**Background**

A building group restores village houses with old-style doorways. The doorways need new double wooden doors in the plain local style, painted, with their ironwork on show. The jambs are earth and plaster and hold no fixings. The lintels are already bored for turning doors and are laid after the leaves are stood in place. About 120 pairs are needed a year.

**Goals**

- The leaves open outward to at least 90°, with no more than 10 N at the meeting edge.
- One padlock with an 8 mm shackle secures both leaves from outside, 850 to 1,050 mm above the sill. The left leaf cannot open before the right.
- The locked pair withstands a 500 N push from inside, at latch height on the meeting edges and shared by both leaves.
- A leaf cannot be lifted off its bearings once the lintel is down.
- One person can carry a leaf: 20 kg at most.
- The works cost is at most ₹45,000 a pair.

**Constraints**

- Sill to lintel is 1,630 mm, and the jambs are 860 mm apart.
- The lintel bores are 45 mm across, 95 mm deep and 810 mm between centres.
- The sill may be cut up to 30 mm across and 20 mm deep at each side, with a weep hole below.
- Stop strips 25 mm high and 700 mm long, centred on the doorway, stand behind the shut leaves at sill and lintel.
- The wall's outer face is 50 mm in front of the middle of the leaves' thickness.
- The door stands in monsoon rain. Wood fitted at 15% moisture may reach 21%. The leaves must not bind then, and the meeting gap is at most 10 mm when fitted. No seal is needed.
- Owners grease and repaint the door each year.

The designer's answer:

**What the doorway leaves me**

The jambs take no screws, so side hinges are out. Each leaf must stand on the sill and be steadied by the lintel. The bores put the two axes 405 mm either side of the meeting line. I make the leaves 1,620 high, which leaves 3 mm under the lintel and 7 over the sill. The pair is 820 wide with an 8 mm meeting gap, so each leaf is 406 wide at the foot.

Moisture is the first thing to settle. I take teak to swell about 0.19% across the grain per point of moisture, or 1.14% for six points. A leaf glued up as one board would grow 401 × 1.14% = 4.6 mm from its axis to its meeting edge. Two of them would want 9.2 mm from an 8 mm gap. So each leaf is two planks with a 2 mm open seam, held by ledges across the back. The ledges are screwed without glue, with two screws 60 mm apart in each plank. The nearest screws across a seam are 170 apart, and 170 × 1.14% = 1.9 mm closes the seam without jamming it. What is left moves each meeting edge up to 2.7 mm, so the gap keeps about 2.6.

Teak suits the rain and needs no tooling. At 650 kg/m³ the four planks, 808 mm of width in all by 1,620 by 32, weigh 27 kg. With ledges and iron the pair comes to about 35 kg, or 17.5 a leaf. Planks 40 thick would add 3.4 kg a leaf and break the 20 kg limit. Planks 25 thick would leave only 5 mm of wood behind the latch staples, which seat 20 deep. I stay at 32.

**Turning on wood above and iron below**

A pin cut out of the plank itself could be only 32 across. In a 45 bore it would let each leaf lean 6.5 mm inward at the top, and the two would meet. A separate pivot gives me a 42 mm pin without thickening the whole plank. It is acacia, hard and cheaper than thick teak, with straight grain through pin and tail. The pin stands 85 above the leaf. Its tail is 198 long and sits in a slanted seat in the plank's edge on two dowels.

The leaf's weight tips it inward, so the lintel pushes the pin outward with about 172 N × 198 / 1,677 = 20 N. That pulls the tail's head away from the plank and presses its foot in. A steel strap therefore wraps the head and is nailed back into the plank. The hanging edge is half round, so every strap is a plain U of 2 mm sheet with a 16 mm inside radius. A short strap clasps the tail's foot on the right leaf. On the left it binds the plank just below.

A second 42 mm wooden pin below would not fit the 30 mm cut in the sill, and would stand in the wet. I use a steel spike ending in a ball of 2.5 mm radius, in a cast iron cup 22 across and 12 high. The cup's 118° cone centres the ball. The spike is let into the front face and cranked back 15°, so that the ball stands under the pin, in the middle of the plank's thickness. Forging would suit its shape, but the price points to 6 mm plate, laser cut, bent on a brake and milled at the tip.

The ball sits 8 mm below the cup's rim and the leaf can rise only 3, so it cannot be lifted out.

**One lock for two leaves**

A rebated meeting edge would also set the order of opening, but it means wider planks and a long machined step in each. Two teak cleats on the right leaf do the same job. They reach 56 mm over the left leaf, so it cannot come out first.

For the lock I choose a chain over a sliding bolt, because it does not mind the gap changing by 5 mm. It runs from an anchor staple on the left leaf to a catch staple on the right, 235 apart and 929 above the sill. The end link drops over the catch, and the staple's eye leaves 10 mm in front of it for the shackle.

The chain has 19 mm of slack, so a push opens the leaves about 9° before it pulls. Each leaf then carries 250 N × 0.40 m = 100 N m. The chain's line passes about 80 mm in front of the axes, so the pull is about 1,250 N. In a link of 10 mm rod, half of that on a 16 mm bend radius is 10 N m. Over 98 mm³, with a factor of 1.3 for the curve, this is at most about 130 MPa against a yield of 235. An unwelded link would carry everything on one side. The long link would then see 1,250 × 15 / 98 × 1.3 + 16 = about 265 MPa, so all three links are welded.

The staples are 12 mm rod. Their legs seat on shoulders 20 deep and go on as 6 mm prongs, clinched behind the plank. A grooved ledge covers each clinch.

The pull also reaches the pivots: about 700 N at the pin and 550 N at the spike. The spike's tang has three nails, and I estimate about 1 kN on the worst of them.

**Making 120 pairs**

No die or mould pays at this number. Planks, cleats and the pivots' tails are routed, so inside corners have a 7 mm radius. The pins are turned, and edge holes are drilled in a jig. Ledges are sawn, drilled and chamfered. Straps are laser cut, rolled and drilled. Links and staples are bent from rod, and cups are turned from bar. Nails, dowels and the 32 stainless ledge screws are bought.

The bottom ledges also take four clinched nails from the face. The right leaf has two more nails near its foot.

**Putting it together**

Dowels are glued into the outer plank only, and the inner plank slides on against 2 mm spacers. The plain and bottom ledges go on next, then the pivot, the spike and the straps, which slide on from the hanging edge. The right leaf gets its cleats, its staple and then its latch ledge.

The chain is made from the end link back, each link hooked on open, closed and welded. The right leaf is stood in its cup, then the left, and the lintel is laid over the pins. Last, the anchor staple is driven through the first link and clinched, and the left latch ledge covers it.

**Check against the brief**

- **Opening 90°: met.** The strap nails stand 21 mm off the leaf's middle, and the jamb is 25 from the axis. The leaf goes a few degrees further before it touches the wall.
- **10 N to swing: met.** Friction at pin and ball is about 0.2 N m, or under 1 N at the edge.
- **Padlock and height: met.** There is 10 mm for an 8 mm shackle, 929 above the sill.
- **Right leaf first: met,** by the cleats.
- **500 N push: to be tested.** The links hold by calculation. At a staple the pull tips the eye, and the far leg may see 1,250 × 30 / 32 = 1.2 kN outward on its clinch. The spike's nails need the same test, and so does the single nail that holds each top strap to its plank: it takes about 700 × 242 / 149 = 1.1 kN. The ledge screws carry the pull across each open seam, up to 1,250 / 2 = 625 N on each of the latch ledge's two in the inner plank, and belong in that test.
- **No lifting out: met,** 3 mm against 8, but only if the builder keeps the lintel gap. The door has no keeper of its own.
- **20 kg a leaf: met,** about 17.5.
- **Doorway and sill: met.** The pivots span 852 between jambs 860 apart. The pin enters the lintel 82 mm of its 95, the cup needs a cut only 22 by 12, and the top straps end 1,595 above the sill, 10 below the upper stop strip.
- **Meeting gap of 10 mm: met.** It is 8 at the foot. The pins' play lets the tops lean in 1.5 mm each, so each meeting edge is routed to a taper, from nothing at the foot to 1.5 mm at the top. With the leaves upright the gap is 11 at the top, and as they lean it is 11 − 3 = 8.
- **No binding when wet: to be tested.** Between straight edges the lean would take 3 mm near the top, and 2.6 − 3 = −0.4, so the leaves would jam there. With the taper the leaning leaves stand 8 apart all the way up and keep the 2.6. The cleats' nails and the face nails in the left bottom ledge cross the seams and resist the swelling. The two beside the left seam stand 36 apart, so it may close by only 36 × 1.14% = 0.4 mm, not 1.9, and the gap there could fall to 2.6 − 1.5 = 1.1. This stays open: the cleats and that ledge need slotted nail holes before release, and then a wet season.
- **Rain: to be tested.** The cup's drain lies beside the ball, above the lowest point, so a little water can stay there. The yearly grease has to keep it out. If it can't, the cone needs a 1 mm groove from its lowest point, falling to the drain, because the ball would plug a hole beneath it.
- **₹45,000: not costed.** Plate spikes, acacia pivots, bought nails and the absence of dies serve it, but material, labour and bought parts must be priced before release.

design.py (build123d, millimetres) builds the pieces and their assembly, and ends with product, the parts list, where each made piece names the folder of its shop programs. Its other words: bodies: what moves as one, the first standing still; joins: how the copies of a body hold; joints: a tree, each at 0 in the pose drawn; after: joints that move first; stops: copies that meet at the end of a range; order: each copy with the way it comes from, and how far; show: about six seconds of the product at work; stands: false if it is held, hung or bolted down; mounted: what a wall, door or bench holds; set: formed after fitting; slack: loose by nature, but captive; hosted: borne by the machine named in part_of; part_of: the larger machine; yearly: how many are made in a year; spec: the ratings, loads, sizes and flows of such a product.

FILE: design.py
"""Double plank door that turns on wooden pins and iron spikes, with stop cleats and a chain latch."""
from math import asin, cos, degrees, radians, sin, tan

from build123d import *


# Leaves. Seen from the front: x from the meeting line, y up from the spikes' tips, z out of the mid-plane.
LEFT, RIGHT = -1, 1
HANDS = {LEFT: "Left", RIGHT: "Right"}
THICK = 32
FACE = THICK / 2
HALF_WIDTH, GAP = 410, 8
FOOT, TOP = 15, 1635
SEAM = {LEFT: 197, RIGHT: 135}
SEAM_GAP = 2  # room for the planks to swell
MEETING_TAPER = 1.5  # at the top, where the pin's play lets each leaf lean in as much
EDGE_BREAK = 1
CORNER_R = 7  # inside corners keep the router's radius
FIT = 0.3
DOWEL_D, DOWEL_L, DOWEL_DEPTH, GLUE_PLAY = 10, 50, 26, 0.05  # glued in the outer plank only
SEAM_DOWELS = (350, 680, 1050, 1500)

# Top pivots: a round pin on a tail that is let into the hanging edge.
AXIS = 405
PIN_D, PIN_TOP, PIN_CHAMFER = 42, 1720, 3  # turns in a 45 hole in the lintel, which lies 3 above the leaf and keeps it in its cup
TAIL_FOOT = 1437
SEAT_TOP, SEAT_FOOT = 372, 380
TAIL_EDGE, FOOT_EDGE = 420, 413
TAIL_DOWELS = (1475, 1565)

# Straps
STRAP_W = 34
STRAP_T = 2
TOP_STRAP = 1586
LAND = STRAP_W + 4
TAIL_ROWS = [  # height, outer edge, thickness; parallel where a strap lies
    (TAIL_FOOT, FOOT_EDGE, THICK),
    (TAIL_FOOT + LAND, FOOT_EDGE, THICK),
    (TOP_STRAP - LAND / 2, TAIL_EDGE, THICK),
    (TOP_STRAP + LAND / 2, TAIL_EDGE, THICK),
    (TOP, AXIS + PIN_D / 2, PIN_D),
]

# Spikes: the tang lies flush in the face, and the point is cranked back so that its ball stands under the pin.
SPIKE_W, SPIKE_T, SPIKE_SLANT = 30, 6, 32
TANG_NAILS = (29, 63)  # from the crank; the upper nail also goes through the strap
HEEL_NAIL = {LEFT: 96, RIGHT: 137}  # from the edge; the tang's heel runs under the strap to this nail
TIP_R, TIP_TAPER = 3, 10  # the flanks are too steep to climb out of the cup
BALL_R, NOSE_ANGLE, NOSE_L = 2.5, 35, 7  # a ball on a short cone
CRANK, CRANK_R = 15, 8
POINT_L = (FACE - SPIKE_T - CRANK_R + (CRANK_R + SPIKE_T / 2) * cos(radians(CRANK))) / sin(radians(CRANK))
SPIKE_CLEAR = 8  # the plank is cut through to this far above the crank

# Cups: the spikes' greased thrust bearings, sunk in the sill over a weep hole.
CUP_D, CUP_FLOOR, CUP_DEPTH, CUP_SEAT, CUP_MOUTH = 22, 4, 8, 14, 16
CUP_CONE = 118  # centres the ball
CUP_APEX = CUP_FLOOR + BALL_R - BALL_R / sin(radians(CUP_CONE / 2))
DRAIN_D, DRAIN_X = 3, 4  # on the jamb's side, clear of the ball

# Cleats and ledges
CLEAT_L, CLEAT_W, CLEAT_TAIL_W = 295, 44, 32
CLEAT_T = 25
CLEAT_KNEE, CLEAT_SWEEP, CLEAT_NOSE_R, CLEAT_TAIL_R, CLEAT_ROUND = 140, 2000, 20, 15, 12
CLEAT_NOSE, UPPER_CLEAT, LOWER_CLEAT = -60, 1380, 140
CLEAT_NAILS = (90, 248)
LEDGE_L, LEDGE_W, LEDGE_T, LEDGE_CHAMFER = 370, 120, 22, 4
LEDGE_X, LEDGE_PITCH = 200, 362
LEDGE_SCREWS = [(-145, -30), (-85, 30), (85, 30), (145, -30)]  # each plank is held over 60 of its width and swells to both sides
GROOVE_X, GROOVE_L, GROOVE_W, GROOVE_DEPTH = 82, 110, 15, 7  # the latch ledge covers a staple's clinch
FACE_NAILS = [(-212, 255), (-176, 255), (-59, 169), (354, 237)]  # clinched on the bottom ledges
FOOT_NAILS = [(108, 45), (264, 45)]

# Nails: shank, length, head, head height, hole in the wood
STRAP_NAIL = (5, 50, 13, 3, 5)
LEDGE_NAIL = (4, 65, 10, 2, 2.8)
FOOT_NAIL = (4, 45, 10, 2, 2.8)
CLEAT_NAIL = (5, 70, 15, 3, 3.5)
SPIKE_NAIL = (5, 45, 15, 3, 3.5)
IRON_HOLE, PEEN_D, PEEN_H = 5.5, 9, 2.5  # a strap nail is cut off and peened over the back leg
SCREW_D, SCREW_L, SCREW_HEAD, SCREW_HOLE, SCREW_PILOT, PILOT_DEPTH = 4.5, 50, 9, 5, 3.2, 28

# Chain and staples
ROD, LINK_PLAY, HASP_PLAY = 10, 0.3, 1.5
OVAL_R, OVAL_STRAIGHT = 16, 52
LONG_R, LONG_STRAIGHT, LONG_TWIST = 15, 98, 18
LINK_OPEN = 50  # a link's last bend is short by this angle until it is hooked on
LINK_BUTT = OVAL_STRAIGHT / 2  # from that bend to the weld
CHAIN_Z, DROOP = FACE + 20, 22
ANCHOR_X, CATCH_X, STAPLE_Y = -145, 90, 937
STAPLE_D, STAPLE_R, STAPLE_OUT = 12, 16, 25  # the eye takes an 8 padlock shackle in front of the link
SHOULDER, PRONG_D = 20, 6  # at this depth each leg seats in the plank and goes on as a thin prong
CLINCH_R, CLINCH_L = 6, 8

UPRIGHT = Pos(0, 0, CUP_FLOOR) * Location(Plane.XZ)
OVER = Rot(0, 180, 0)


def spike_place(side):
    """Where the crank lies when the ball stands on the pivot axis."""
    reach = (CRANK_R + SPIKE_T / 2) * sin(radians(CRANK)) + POINT_L * cos(radians(CRANK))
    return Pos(side * AXIS, BALL_R, FACE - SPIKE_T) * Rot(0, 0, side * SPIKE_SLANT) * Pos(side * (SPIKE_W / 2 - TIP_R), reach)


def seat_x(y):
    return SEAT_FOOT + (SEAT_TOP - SEAT_FOOT) * (y - TAIL_FOOT) / (TOP - TAIL_FOOT)


def tang_nail(side, k):
    return (spike_place(side) * Pos(0, TANG_NAILS[k])).position


BOTTOM_STRAP = tang_nail(RIGHT, 1).Y
TANG_NAIL = HALF_WIDTH - tang_nail(RIGHT, 1).X
TAIL_NAIL = 26
STRAPS = {  # length and nails, from the edge that it clasps
    "Left top strap": (208, (TAIL_NAIL, 145)),
    "Right top strap": (228, (TAIL_NAIL, 163)),
    "Short strap": (110, (86,)),
    "Left bottom strap": (247, (TANG_NAIL, HEEL_NAIL[LEFT], 189)),
    "Right bottom strap": (189, (TANG_NAIL, HEEL_NAIL[RIGHT])),
}
STRAP_SEATS = [  # strap, leaf, edge, height
    ("Left top strap", LEFT, TAIL_EDGE, TOP_STRAP),
    ("Right top strap", RIGHT, TAIL_EDGE, TOP_STRAP),
    ("Short strap", LEFT, HALF_WIDTH, TAIL_FOOT - LAND / 2),
    ("Short strap", RIGHT, FOOT_EDGE, TAIL_FOOT + LAND / 2),
    ("Left bottom strap", LEFT, HALF_WIDTH, BOTTOM_STRAP),
    ("Right bottom strap", RIGHT, HALF_WIDTH, BOTTOM_STRAP),
]
STRAP_SPOTS = [(side * (edge - d), y) for name, side, edge, y in STRAP_SEATS for d in STRAPS[name][1]]
SPIKE_NAILS = [tuple(tang_nail(side, 0))[:2] for side in HANDS]
BOTTOM_LEDGE = STAPLE_Y - 2 * LEDGE_PITCH
LEDGES = [(side, STAPLE_Y + row * LEDGE_PITCH) for side in HANDS for row in (-1, 1)]
BOTTOM_LEDGES, LATCH_LEDGES = ([(side, y) for side in HANDS] for y in (BOTTOM_LEDGE, STAPLE_Y))
SCREW_SPOTS, LATCH_SPOTS = ([(side * (LEDGE_X - u), y + side * v) for side, y in ledges for u, v in LEDGE_SCREWS] for ledges in (LEDGES + BOTTOM_LEDGES, LATCH_LEDGES))
CLEAT_SPOTS = [(CLEAT_NOSE + d, y) for y in (UPPER_CLEAT, LOWER_CLEAT) for d in CLEAT_NAILS]
DOWELS = [(side * x, y) for side in HANDS for x, y in [(SEAM[side], y) for y in SEAM_DOWELS] + [(seat_x(y), y) for y in TAIL_DOWELS]]
STAPLE_LEGS = [(x + d, STAPLE_Y) for x in (ANCHOR_X, CATCH_X) for d in (-STAPLE_R, STAPLE_R)]


def tail_outline(side, edge):
    """The pivot's seat, which is also the inner side of its tail."""
    with BuildSketch() as seat:
        corners = [(SEAT_FOOT, TAIL_FOOT), (edge, TAIL_FOOT), (edge, TOP), (SEAT_TOP, TOP)]
        Polygon(*[(side * x, y) for x, y in corners[::side]], align=None)
        fillet(seat.vertices().sort_by_distance((side * SEAT_FOOT, TAIL_FOOT))[0], CORNER_R)
    return seat.sketch


def half_round(plane, inner, edge, thick):
    """The section of a board whose outer edge is half round."""
    centre = edge - thick / 2 * (1 if edge > inner else -1)
    with BuildSketch(plane) as section:
        with BuildLine():
            Polyline((centre, thick / 2), (inner, thick / 2), (inner, -thick / 2), (centre, -thick / 2))
            ThreePointArc((centre, -thick / 2), (edge, 0), (centre, thick / 2))
        make_face()
    return section.sketch


def plank_outline(side, outer):
    x0, x1 = (SEAM[side] + SEAM_GAP / 2, HALF_WIDTH) if outer else (GAP / 2, SEAM[side] - SEAM_GAP / 2)
    corners = [(x0, FOOT), (x1, FOOT), (x1, TOP), (x0 if outer else x0 + MEETING_TAPER, TOP)]
    seat = tail_outline(side, HALF_WIDTH + PIN_D)
    with BuildSketch() as outline:
        Polygon(*[(side * x, y) for x, y in corners[::side]], align=None)
        if outer:
            add(seat, mode=Mode.SUBTRACT)
            with Locations(Pos(0, 0, SPIKE_T - FACE) * spike_place(side) * Pos(0, SPIKE_CLEAR)):
                RectangleRounded(SPIKE_W + 2 * FIT, 2 * POINT_L, CORNER_R, align=(Align.CENTER, Align.MAX), mode=Mode.SUBTRACT)
            fillet(outline.vertices().group_by(Axis.Y)[0].sort_by(Axis.X)[::side][-1], CORNER_R)
    return outline.face()


def tang_holes(side):
    """In the spike's own plane."""
    heel = Vector(side * (TANG_NAIL - HEEL_NAIL[side]), 0).rotate(Axis.Z, -side * SPIKE_SLANT)
    return [(0, TANG_NAILS[0]), (0, TANG_NAILS[1]), (heel.X, TANG_NAILS[1] + heel.Y)]


def tang_outline(side, play=0):
    _, knee, heel = tang_holes(side)
    with BuildSketch() as tang:
        SlotCenterPoint((0, 0), knee, SPIKE_W + 2 * play)
        SlotCenterPoint((Vector(knee) + heel) / 2, heel, SPIKE_W + 2 * play)
        fillet(tang.vertices().sort_by_distance((-side * SPIKE_W / 2, TANG_NAILS[1] - SPIKE_W / 4))[0], CORNER_R - play)
    return tang.face()


def tang_recess(side):
    return spike_place(side) * tang_outline(side, FIT)


def plank_holes(side, outer):
    """The holes in a plank's faces: (1 front or -1 back, diameter, depth, places)."""
    outline = plank_outline(side, outer)
    groups = [
        (1, STRAP_NAIL[4], THICK, STRAP_SPOTS),
        (1, LEDGE_NAIL[4], THICK, FACE_NAILS + FOOT_NAILS),
        (1, CLEAT_NAIL[4], THICK, CLEAT_SPOTS + SPIKE_NAILS),
        (1, STAPLE_D, SHOULDER, STAPLE_LEGS),
        (-1, SCREW_PILOT, PILOT_DEPTH, SCREW_SPOTS + LATCH_SPOTS),
        (-1, PRONG_D, THICK, STAPLE_LEGS),
    ]
    return [(face, d, depth, mine) for face, d, depth, spots in groups if (mine := [p for p in spots if outline.is_inside(p)])]


def dowel_holes(side, outer):
    """Mouth and direction of each hole in a plank's edges."""
    way = side if outer else -side
    seam = [((side * SEAM[side] + way * SEAM_GAP / 2, y, 0), (way, 0, 0)) for y in SEAM_DOWELS]
    return seam + [((side * seat_x(y), y, 0), (-side, 0, 0)) for y in TAIL_DOWELS if outer]


def make_plank(side, outer):
    outline, holes, recess = plank_outline(side, outer), plank_holes(side, outer), tang_recess(side)
    section = half_round(Plane.XZ, 0, side * HALF_WIDTH, THICK)
    with BuildPart() as plank:
        extrude(outline.moved(Pos(0, 0, -FACE)), THICK, dir=(0, 0, 1))
        chamfer(plank.edges().filter_by(Plane.XY), EDGE_BREAK)
        if outer:
            extrude(section, TOP, dir=(0, 1, 0), mode=Mode.INTERSECT)
            extrude(recess, SPIKE_T, dir=(0, 0, 1), mode=Mode.SUBTRACT)
        for face, d, depth, spots in holes:
            with Locations(*[Plane((x, y, face * FACE), z_dir=(0, 0, face)) for x, y in spots]):
                if d == PRONG_D:
                    CounterSinkHole(d / 2, CLINCH_R, depth, 90)
                else:
                    Hole(d / 2, depth)
        with Locations(*[Plane(at, z_dir=-Vector(way)) for at, way in dowel_holes(side, outer)]):
            Hole(DOWEL_D / 2, DOWEL_DEPTH)
    return plank.part


def make_left_outer_plank():
    return make_plank(LEFT, True)


def make_left_inner_plank():
    return make_plank(LEFT, False)


def make_right_inner_plank():
    return make_plank(RIGHT, False)


def make_right_outer_plank():
    return make_plank(RIGHT, True)


def make_pivot():
    """The pin's axis is Y, and the origin lies in its shoulder."""
    sections = [half_round(Plane.XZ.offset(TOP - y), SEAT_TOP - AXIS - 1, edge - AXIS, thick) for y, edge, thick in TAIL_ROWS]
    outline = tail_outline(RIGHT, AXIS + PIN_D).moved(Pos(-AXIS, -TOP))
    with BuildPart() as pivot:
        loft(sections, ruled=True)
        extrude(outline, PIN_D, both=True, mode=Mode.INTERSECT)
        with BuildSketch(Plane.XZ):
            Circle(PIN_D / 2)
        extrude(amount=TOP - PIN_TOP)
        chamfer(pivot.edges().group_by(Axis.Y)[-1], PIN_CHAMFER)
        with Locations(Pos(TAIL_EDGE - TAIL_NAIL - AXIS, TOP_STRAP - TOP, FACE)):
            Hole(STRAP_NAIL[4] / 2)
        with Locations(*[Plane((seat_x(y) - AXIS, y - TOP, 0), z_dir=(-1, 0, 0)) for y in TAIL_DOWELS]):
            Hole(DOWEL_D / 2, DOWEL_DEPTH)
    return pivot.part


def make_strap(name):
    """The origin lies on the wood's edge, and the legs point to -x."""
    length, nails = STRAPS[name]
    with BuildPart() as strap:
        with BuildSketch(Plane.XZ):
            with Locations((FIT - length, 0)):
                SlotOverall(2 * (length + STRAP_T), THICK + 2 * STRAP_T)
                SlotOverall(2 * length, THICK, mode=Mode.SUBTRACT)
        extrude(amount=STRAP_W / 2, both=True)
        split(bisect_by=Plane.YZ.offset(-length))
        with Locations(*[(-d, 0) for d in nails]):
            Hole(IRON_HOLE / 2)
    return strap.part


def spike_outlines(side):
    """Tang and point, lying flat on either side of the crank."""
    half, tip = SPIKE_W / 2, -side * (SPIKE_W / 2 - TIP_R)
    outline = tang_outline(side)
    with BuildSketch() as tang:
        add(outline)
        split(bisect_by=Plane.ZX)
        with Locations(*tang_holes(side)):
            Circle(IRON_HOLE / 2, mode=Mode.SUBTRACT)
    with BuildSketch() as point:
        with BuildLine():
            end = CenterArc((tip, -POINT_L), TIP_R, 180 - side * SPIKE_SLANT + TIP_TAPER, 180 - 2 * TIP_TAPER)
            TangentArc(end @ 0, (-half, 0), tangent=-(end % 0))
            TangentArc(end @ 1, (half, 0), tangent=end % 1)
            Line((-half, 0), (half, 0))
        make_face()
    return tang.face(), point.face()


def ball_plane(side):
    """At the middle of the spike's ball, with y up the pivot axis."""
    return Plane(spike_place(side).inverse() * Pos(side * AXIS, BALL_R))


def make_spike(side):
    tang, point = spike_outlines(side)
    ball = ball_plane(side)
    crank = Axis((0, 0, -CRANK_R), (1, 0, 0))
    with BuildPart() as spike:
        extrude(tang, SPIKE_T, dir=(0, 0, 1))
        revolve(spike.faces().sort_by(Axis.Y)[0], crank, CRANK)
        extrude(point.rotate(crank, CRANK), SPIKE_T, dir=Vector(0, 0, 1).rotate(Axis.X, CRANK))
        with BuildSketch(ball):
            with BuildLine():
                nose = CenterArc((0, 0), BALL_R, -90, 90 - NOSE_ANGLE)
                cone = PolarLine(nose @ 1, NOSE_L, direction=nose % 1)
                Polyline(cone @ 1, (SPIKE_W / 2, -SPIKE_T), (0, -SPIKE_T), nose @ 0)
            make_face()
        revolve(axis=Axis(ball.origin, ball.y_dir), mode=Mode.SUBTRACT)
    return spike.part


def make_left_spike():
    return make_spike(LEFT)


def make_right_spike():
    return make_spike(RIGHT)


def make_cup():
    rim, wall = CUP_FLOOR + CUP_DEPTH, CUP_APEX + CUP_SEAT / 2 / tan(radians(CUP_CONE / 2))
    with BuildPart() as cup:
        with BuildSketch(Plane.XZ):
            Polygon((0, 0), (CUP_D / 2, 0), (CUP_D / 2, rim), (CUP_SEAT / 2, rim), (CUP_SEAT / 2, wall), (0, CUP_APEX), align=None)
        revolve(axis=Axis.Z)
        chamfer(cup.faces().sort_by(Axis.Z)[-1].inner_wires()[0].edges(), (CUP_MOUTH - CUP_SEAT) / 2)
        with Locations((DRAIN_X, 0)):
            Hole(DRAIN_D / 2)
    return cup.part


def cleat_outline(round_tail):
    with BuildSketch() as outline:
        flank = [(0, CLEAT_W / 2), (CLEAT_KNEE, CLEAT_W / 2), (CLEAT_L, CLEAT_TAIL_W / 2)]
        Polygon(*[(x, -y) for x, y in flank], *flank[::-1], align=None)
        fillet(outline.vertices().group_by(Axis.X)[1], CLEAT_SWEEP)
        fillet(outline.vertices().group_by(Axis.X)[0], CLEAT_NOSE_R)
        if round_tail:
            fillet(outline.vertices().group_by(Axis.X)[-1], CLEAT_TAIL_R)
    return outline.face()


def make_cleat(round_tail):
    outline = cleat_outline(round_tail)
    with BuildPart() as cleat:
        extrude(outline, CLEAT_T)
        crown = cleat.edges().group_by(Axis.Z)[-1].sort_by(Axis.X)
        fillet(crown if round_tail else crown[:-1], CLEAT_ROUND)
        with Locations(*[(x, 0, CLEAT_T) for x in CLEAT_NAILS]):
            Hole(CLEAT_NAIL[0] / 2)
    return cleat.part


def make_upper_cleat():
    return make_cleat(False)


def make_lower_cleat():
    return make_cleat(True)


def make_ledge(pilots=()):
    with BuildPart() as ledge:
        Box(LEDGE_L, LEDGE_W, LEDGE_T, align=(Align.CENTER, Align.CENTER, Align.MIN))
        chamfer(ledge.edges().group_by(Axis.Z)[-1], LEDGE_CHAMFER)
        with Locations(*[(x, y, LEDGE_T) for x, y in LEDGE_SCREWS]):
            CounterSinkHole(SCREW_HOLE / 2, SCREW_HEAD / 2, LEDGE_T, 90)
        for spot in pilots:
            with Locations(spot):
                Hole(LEDGE_NAIL[4] / 2)
    return ledge.part


def ledge_pilots(side):
    """Where the face nails pass through a bottom ledge."""
    return [(LEDGE_X - side * x, side * (y - BOTTOM_LEDGE)) for x, y in FACE_NAILS if x * side > 0]


def make_left_bottom_ledge():
    return make_ledge(ledge_pilots(LEFT))


def make_right_bottom_ledge():
    return make_ledge(ledge_pilots(RIGHT))


def groove_outline():
    with BuildSketch() as groove:
        with Locations((GROOVE_X, 0)):
            SlotOverall(GROOVE_L, GROOVE_W)
    return groove.face()


def make_latch_ledge():
    ledge, groove = make_ledge(), groove_outline()
    with BuildPart() as grooved:
        add(ledge)
        extrude(groove, GROOVE_DEPTH, mode=Mode.SUBTRACT)
    return grooved.part


def make_link(radius, straight, opened=0):
    """One rod, flash welded at its butt in one side."""
    butt = (LINK_BUTT - straight / 2, -radius)
    with BuildPart() as link:
        with BuildLine() as path:
            run = Line(butt, (straight / 2, -radius))
            for angle, length in ((180, straight), (180 - opened, LINK_BUTT + radius * radians(opened))):
                run = JernArc(run @ 1, run % 1, radius, angle)
                run = PolarLine(run @ 1, length, direction=run % 1)
        with BuildSketch(Plane(butt, z_dir=(1, 0, 0))):
            Circle(ROD / 2)
        sweep(path=path.wire())
    return link.part


def make_oval_link(opened=0):
    return make_link(OVAL_R, OVAL_STRAIGHT, opened)


def make_long_link(opened=0):
    return make_link(LONG_R, LONG_STRAIGHT, opened)


def make_staple(clinched=True):
    """The eye points to +y from the plank's face; the prongs are turned toward each other behind the plank."""
    shank = THICK + PRONG_D / 2 - CLINCH_R
    with BuildPart() as staple:
        with BuildLine() as eye:
            CenterArc((0, STAPLE_OUT), STAPLE_R, 0, 180)
            for side in HANDS:
                Line((side * STAPLE_R, STAPLE_OUT), (side * STAPLE_R, -SHOULDER))
        shoulder = Plane((STAPLE_R, -SHOULDER, 0), z_dir=(0, 1, 0))
        with BuildSketch(shoulder):
            Circle(STAPLE_D / 2)
        sweep(path=eye.wire())
        with BuildLine() as path:
            run = Line(shoulder.origin, (STAPLE_R, -shank - (0 if clinched else CLINCH_R * radians(90) + CLINCH_L)))
            if clinched:
                run = JernArc(run @ 1, run % 1, CLINCH_R, -90)
                PolarLine(run @ 1, CLINCH_L, direction=run % 1)
        with BuildSketch(shoulder):
            Circle(PRONG_D / 2)
        mirror(sweep(path=path.wire()), Plane.YZ)
    return staple.part


def nail_head(d, height):
    with BuildPart() as head:
        with BuildSketch(Plane.XZ):
            with BuildLine():
                Polyline((0, height), (0, 0), (d / 2, 0), (d / 2, height / 4))
                TangentArc((0, height), (d / 2, height / 4), tangent=(1, 0))
            make_face()
        revolve(axis=Axis.Z)
    return head.part


def make_nail(size, grip):
    """The point is turned over and sunk into the far face."""
    d, length, head, height, _ = size
    with BuildPart() as nail:
        add(nail_head(head, height))
        with BuildLine(Plane.XZ) as shank:
            run = Line((0, 0), (0, d - grip))
            run = TangentArc(run @ 1, (d, -grip), tangent=(0, -1))
            Line(run @ 1, (length - grip + d / 2 - d * radians(90), -grip))
        with BuildSketch():
            Circle(d / 2)
        sweep(path=shank.line)
        with Locations(Plane(shank.line @ 1, z_dir=shank.line % 1)):
            Cone(d / 2, 0, 1.5 * d, align=(Align.CENTER, Align.CENTER, Align.MIN))
    return nail.part


def make_strap_nail():
    d, _, head, height, _ = STRAP_NAIL
    grip = THICK + 2 * STRAP_T
    with BuildPart() as nail:
        Cylinder(d / 2, grip, align=(Align.CENTER, Align.CENTER, Align.MAX))
        add([nail_head(head, height), Pos(0, 0, -grip) * OVER * nail_head(PEEN_D, PEEN_H)])
    return nail.part


def make_screw():
    with BuildPart() as screw:
        with BuildSketch(Plane.XZ):
            Polygon((0, 0), (0, -SCREW_L), (SCREW_D / 2, 1.2 * SCREW_D - SCREW_L), (SCREW_D / 2, (SCREW_D - SCREW_HEAD) / 2), (SCREW_HEAD / 2, 0), align=None)
        revolve(axis=Axis.Z)
    return screw.part

def make_dowel():
    with BuildPart() as dowel:
        Cylinder((DOWEL_D - GLUE_PLAY) / 2, DOWEL_L, rotation=(0, 90, 0))
        chamfer(dowel.edges().filter_by(GeomType.CIRCLE), 1)
    return dowel.part

def at(x, y, z=0):
    return UPRIGHT * Pos(x, y, z)


def ledge_place(side, y):
    return at(side * LEDGE_X, y, -FACE) * OVER * Rot(0, 0, 90 - 90 * side)


# The chain hangs from the anchor's inner leg, and its last link rests on the catch staple, with 19 of slack.
SEATED, ON_STAPLE = (OVAL_R - (ROD + d) / 2 - LINK_PLAY for d in (ROD, STAPLE_D))
SPAN = LONG_STRAIGHT + 2 * (LONG_R + SEATED) - HASP_PLAY
ANCHOR_LEG = at(ANCHOR_X + STAPLE_R, STAPLE_Y, CHAIN_Z)
FIRST_LINK = ANCHOR_LEG * Rot(0, 0, -DROOP) * Pos(ON_STAPLE + OVAL_STRAIGHT / 2, 0)
KNEE = FIRST_LINK * Pos(OVAL_STRAIGHT / 2, 0)
RISE = degrees(asin((ANCHOR_LEG.position.Z - ON_STAPLE - KNEE.position.Z) / SPAN))
LONG_LINK = KNEE * Rot(0, 0, DROOP + RISE) * Pos((SPAN + HASP_PLAY) / 2, 0)
HASP_LINK = LONG_LINK * Pos((SPAN - HASP_PLAY) / 2, 0) * Rot(0, 0, -RISE) * Pos(OVAL_STRAIGHT / 2, 0)
HASP_EYE = HASP_LINK * Pos(-OVAL_STRAIGHT / 2 - OVAL_R, 0)
OVALS = [FIRST_LINK * Rot(0, 0, 180), HASP_LINK]
MIDDLE_LINK = LONG_LINK * Rot(90 + LONG_TWIST, 0, 180)

if __name__ == "__main__":
    pivot, ledge, dowel, oval, staple = make_pivot(), make_ledge(), make_dowel(), make_oval_link(), make_staple()
    screw, strap_nail, ledge_nail = make_screw(), make_strap_nail(), make_nail(LEDGE_NAIL, THICK + LEDGE_T)
    cleat_nail, spike_nail = make_nail(CLEAT_NAIL, CLEAT_T + THICK), make_nail(SPIKE_NAIL, THICK)
    straps = [at(side * edge, y) * Rot(0, 0, 90 - 90 * side) * make_strap(name) for name, side, edge, y in STRAP_SEATS]
    assembly = Compound(children=[
        UPRIGHT * make_left_outer_plank(),  # Left outer plank-1
        UPRIGHT * make_left_inner_plank(),  # Left inner plank-1
        UPRIGHT * make_right_inner_plank(),  # Right inner plank-1
        UPRIGHT * make_right_outer_plank(),  # Right outer plank-1
        *[at(x, y) * dowel for x, y in DOWELS],  # Dowel
        *[ledge_place(side, y) * ledge for side, y in LEDGES],  # Ledge
        ledge_place(LEFT, BOTTOM_LEDGE) * make_left_bottom_ledge(),  # Left bottom ledge-1
        ledge_place(RIGHT, BOTTOM_LEDGE) * make_right_bottom_ledge(),  # Right bottom ledge-1
        *[ledge_place(side, y) * make_latch_ledge() for side, y in LATCH_LEDGES],  # Latch ledge
        at(-AXIS, TOP) * OVER * pivot,  # Pivot-1
        at(AXIS, TOP) * pivot,  # Pivot-2
        UPRIGHT * spike_place(LEFT) * make_left_spike(),  # Left spike-1
        UPRIGHT * spike_place(RIGHT) * make_right_spike(),  # Right spike-1
        *[Pos(side * AXIS, 0, 0) * Rot(0, 0, 90 - 90 * side) * make_cup() for side in HANDS],  # Cup
        straps[0],  # Left top strap-1
        straps[1],  # Right top strap-1
        straps[2],  # Short strap-1
        straps[3],  # Short strap-2
        straps[4],  # Left bottom strap-1
        straps[5],  # Right bottom strap-1
        at(CLEAT_NOSE, UPPER_CLEAT, FACE) * make_upper_cleat(),  # Upper cleat-1
        at(CLEAT_NOSE, LOWER_CLEAT, FACE) * make_lower_cleat(),  # Lower cleat-1
        *[at(x, STAPLE_Y, FACE) * Rot(90, 0, 0) * staple for x in (ANCHOR_X, CATCH_X)],  # Staple
        *[place * oval for place in OVALS],  # Oval link
        MIDDLE_LINK * make_long_link(),  # Long link-1
        *[at(x, y, FACE) * spike_nail for x, y in SPIKE_NAILS],  # Spike nail
        *[at(x, y, FACE + STRAP_T) * strap_nail for x, y in STRAP_SPOTS],  # Strap nail
        *[at(x, y, -FACE - LEDGE_T) * OVER * screw for x, y in SCREW_SPOTS + LATCH_SPOTS],  # Ledge screw
        *[at(x, y, FACE) * ledge_nail for x, y in FACE_NAILS],  # Ledge nail
        *[at(x, y, FACE) * make_nail(FOOT_NAIL, THICK) for x, y in FOOT_NAILS],  # Foot nail
        *[at(x, y, FACE + CLEAT_T) * cleat_nail for x, y in CLEAT_SPOTS],  # Cleat nail
    ])


def made(names, material, finish, **more):
    return {name: {"folder": name.lower().replace(" ", "_"), "material": material, "finish": finish, **more} for name in names}


def on_leaf(side, name, spots, first=1):
    return [f"{name}-{n}" for n, (x, y) in enumerate(spots, first) if x * side > 0]


def put(names, way, travel=80):
    return {"put": names, "from": way, "travel": travel}


def leaf_steps(side):
    """The order in which one leaf is built."""
    hand, n, edge = HANDS[side], 1 if side == LEFT else 2, [side, 0, 0]
    dowels, middle = on_leaf(side, "Dowel", DOWELS), [-side, 0, 0]
    return [
        {"put": [f"{hand} outer plank-1"]},
        put(dowels[:len(SEAM_DOWELS)], middle),
        put([f"{hand} inner plank-1"], middle),
        put([f"{hand} bottom ledge-1", *on_leaf(side, "Ledge", LEDGES)], BACK),
        put(on_leaf(side, "Ledge screw", SCREW_SPOTS), BACK),
        put(on_leaf(side, "Ledge nail", FACE_NAILS), FRONT),
        put(dowels[len(SEAM_DOWELS):], edge),
        put([f"Pivot-{n}"], edge),
        put([f"{hand} spike-1"], FRONT),
        put([f"Spike nail-{n}"], FRONT),
        put([f"{hand} top strap-1", f"Short strap-{n}", f"{hand} bottom strap-1"], edge, 280),
        put(on_leaf(side, "Strap nail", STRAP_SPOTS), FRONT),
    ]


def latch_steps(side):
    """The latch ledge goes on over the clinched staple."""
    return [put(on_leaf(side, "Latch ledge", LATCH_LEDGES), BACK), put(on_leaf(side, "Ledge screw", LATCH_SPOTS, len(SCREW_SPOTS) + 1), BACK)]


def hook_on(name, place):
    """An open link is hooked through the one before, a little off the line of its open leg, then closed and welded."""
    return put([name], -Plane(place * Rot(0, 0, 5 - LINK_OPEN)).x_dir)


def copies(steps):
    return [name for step in steps for name in step["put"]]


STEEL, RUST, DARK_RUST = "mild steel S235", "#8a624c paint", "#68432e paint"
BLUE, CREAM, GREY_BROWN = "#aebcb6 paint", "#b0a894 paint", "#836f5f paint"
FRONT, BACK, ABOVE = [0, -1, 0], [0, 1, 0], [0, 0, 1]
STRAP_COPIES = ["Left top strap-1", "Right top strap-1", "Short strap-1", "Short strap-2", "Left bottom strap-1", "Right bottom strap-1"]
NAILED = [copy for copy, (name, *_) in zip(STRAP_COPIES, STRAP_SEATS) for _ in STRAPS[name][1]]
LEFT_LEAF = leaf_steps(LEFT)
RIGHT_LEAF = [
    *leaf_steps(RIGHT),
    put(["Upper cleat-1", "Lower cleat-1"], FRONT),
    put(on_leaf(RIGHT, "Cleat nail", CLEAT_SPOTS) + on_leaf(RIGHT, "Foot nail", FOOT_NAILS), FRONT),
    put(["Staple-2"], FRONT),
    *latch_steps(RIGHT),
]
NAILS = {"Strap nail": STRAP_NAIL, "Ledge nail": LEDGE_NAIL, "Foot nail": FOOT_NAIL, "Cleat nail": CLEAT_NAIL, "Spike nail": SPIKE_NAIL}
CHAIN_PULL = 1250  # from a shove of 500 N on the chained leaves
UNHOOKED = {"hasp": 50, "chain": 42, "knee": 20}

product = {
    "name": "Double plank door on pivots",
    "yearly": 120,
    "part_of": "doorway, whose lintel has the holes for the pins",
    "stands": False,
    "mounted": ["Cup-1", "Cup-2"],
    "pieces": {
        **made(["Left outer plank", "Left inner plank"], "teak", BLUE),
        **made(["Right inner plank", "Right outer plank"], "teak", CREAM),
        **made(["Ledge", "Left bottom ledge", "Right bottom ledge", "Latch ledge"], "teak", "teak"),
        **made(["Upper cleat", "Lower cleat"], "teak", GREY_BROWN),
        **made(["Pivot"], "acacia", "acacia"),
        **made(STRAPS, STEEL, RUST),
        **made(["Left spike", "Right spike"], STEEL, DARK_RUST),
        **made(["Staple", "Oval link", "Long link"], STEEL, DARK_RUST, set=True),
        **made(["Cup"], "cast iron", DARK_RUST),
        "Dowel": {"bought": "fluted wood dowel 10 x 50", "material": "oak", "finish": "oak"},
        "Ledge screw": {"bought": "WOOD 4.5x50", "material": "stainless steel 304"},
        # Nails are sold black and straight, and drawn as set; their heads are painted in place
        **{name: {"bought": f"rose-head nail {d} x {length}", "material": STEEL, "finish": DARK_RUST, "set": True} for name, (d, length, *_) in NAILS.items()},
    },
    "bodies": {
        "sill": ["Cup-1", "Cup-2"],
        "left leaf": copies(LEFT_LEAF + latch_steps(LEFT)) + ["Staple-1"],
        "right leaf": copies(RIGHT_LEAF),
        "first link": ["Oval link-1"],
        "long link": ["Long link-1"],
        "end link": ["Oval link-2"],
    },
    "joins": [
        *[[dowel, f"{hand} outer plank-1", "glue"] for side, hand in HANDS.items() for dowel in on_leaf(side, "Dowel", DOWELS)],
        *[[f"Strap nail-{n}", strap, "stake"] for n, strap in enumerate(NAILED, 1)],
    ],
    "joints": [
        # Hosted: the lintel holds each pin, the head and sill stop a shut leaf, and the wall an open one
        {"name": "left", "type": "hinge", "on": "sill", "moves": "left leaf", "at": [-AXIS, 0, CUP_FLOOR], "axis": [0, 0, -1], "range": [0, 100], "hosted": True, "after": UNHOOKED | {"right": 90}},
        {"name": "right", "type": "hinge", "on": "sill", "moves": "right leaf", "at": [AXIS, 0, CUP_FLOOR], "axis": [0, 0, 1], "range": [0, 100], "hosted": True, "after": UNHOOKED},
        {"name": "chain", "type": "hinge", "on": "left leaf", "moves": "first link", "at": ANCHOR_LEG.position, "axis": BACK, "slack": True},
        {"name": "knee", "type": "hinge", "on": "first link", "moves": "long link", "at": KNEE.position, "axis": BACK, "slack": True},
        {"name": "hasp", "type": "hinge", "on": "long link", "moves": "end link", "at": HASP_EYE.position, "axis": [0, 0, -1], "slack": True},
    ],
    "spec": {
        "size": [2 * AXIS + PIN_D, None, CUP_FLOOR + PIN_TOP], "grams": 35000, "use": "outdoor",
        "loads": [{"on": "Staple-1", "newtons": CHAIN_PULL, "way": [1, 0, 0]}, {"on": "Staple-2", "newtons": CHAIN_PULL, "way": [-1, 0, 0]}],
    },
    "stops": [{"joint": "right", "at": 0, "between": ["Upper cleat-1", "Left inner plank-1"]}],
    "order": [
        {"put": ["Cup-1", "Cup-2"]},
        {"group": "right leaf", "steps": RIGHT_LEAF},
        {"group": "left leaf", "steps": LEFT_LEAF},
        {"group": "chain", "steps": [{"put": ["Oval link-2"]}, hook_on("Long link-1", MIDDLE_LINK), hook_on("Oval link-1", OVALS[0])]},
        put(["@right leaf"], ABOVE),  # each leaf is stood in its cup by itself, and the lintel is then laid over the pins
        put(["@left leaf"], ABOVE),
        put(["@chain"], FRONT),  # hung on the catch staple
        put(["Staple-1"], FRONT),  # driven through the first link, and clinched with a dolly on its eye
        *latch_steps(LEFT),
    ],
    "show": [
        {"move": {"hasp": 50}, "seconds": 0.8},
        {"move": {"chain": 90 - DROOP, "knee": DROOP + RISE}, "seconds": 0.8},
        {"move": {"hasp": 0}, "seconds": 0.4},
        {"move": {"right": 90}, "seconds": 2},
        {"move": {"left": 90}, "seconds": 2},
    ],
}
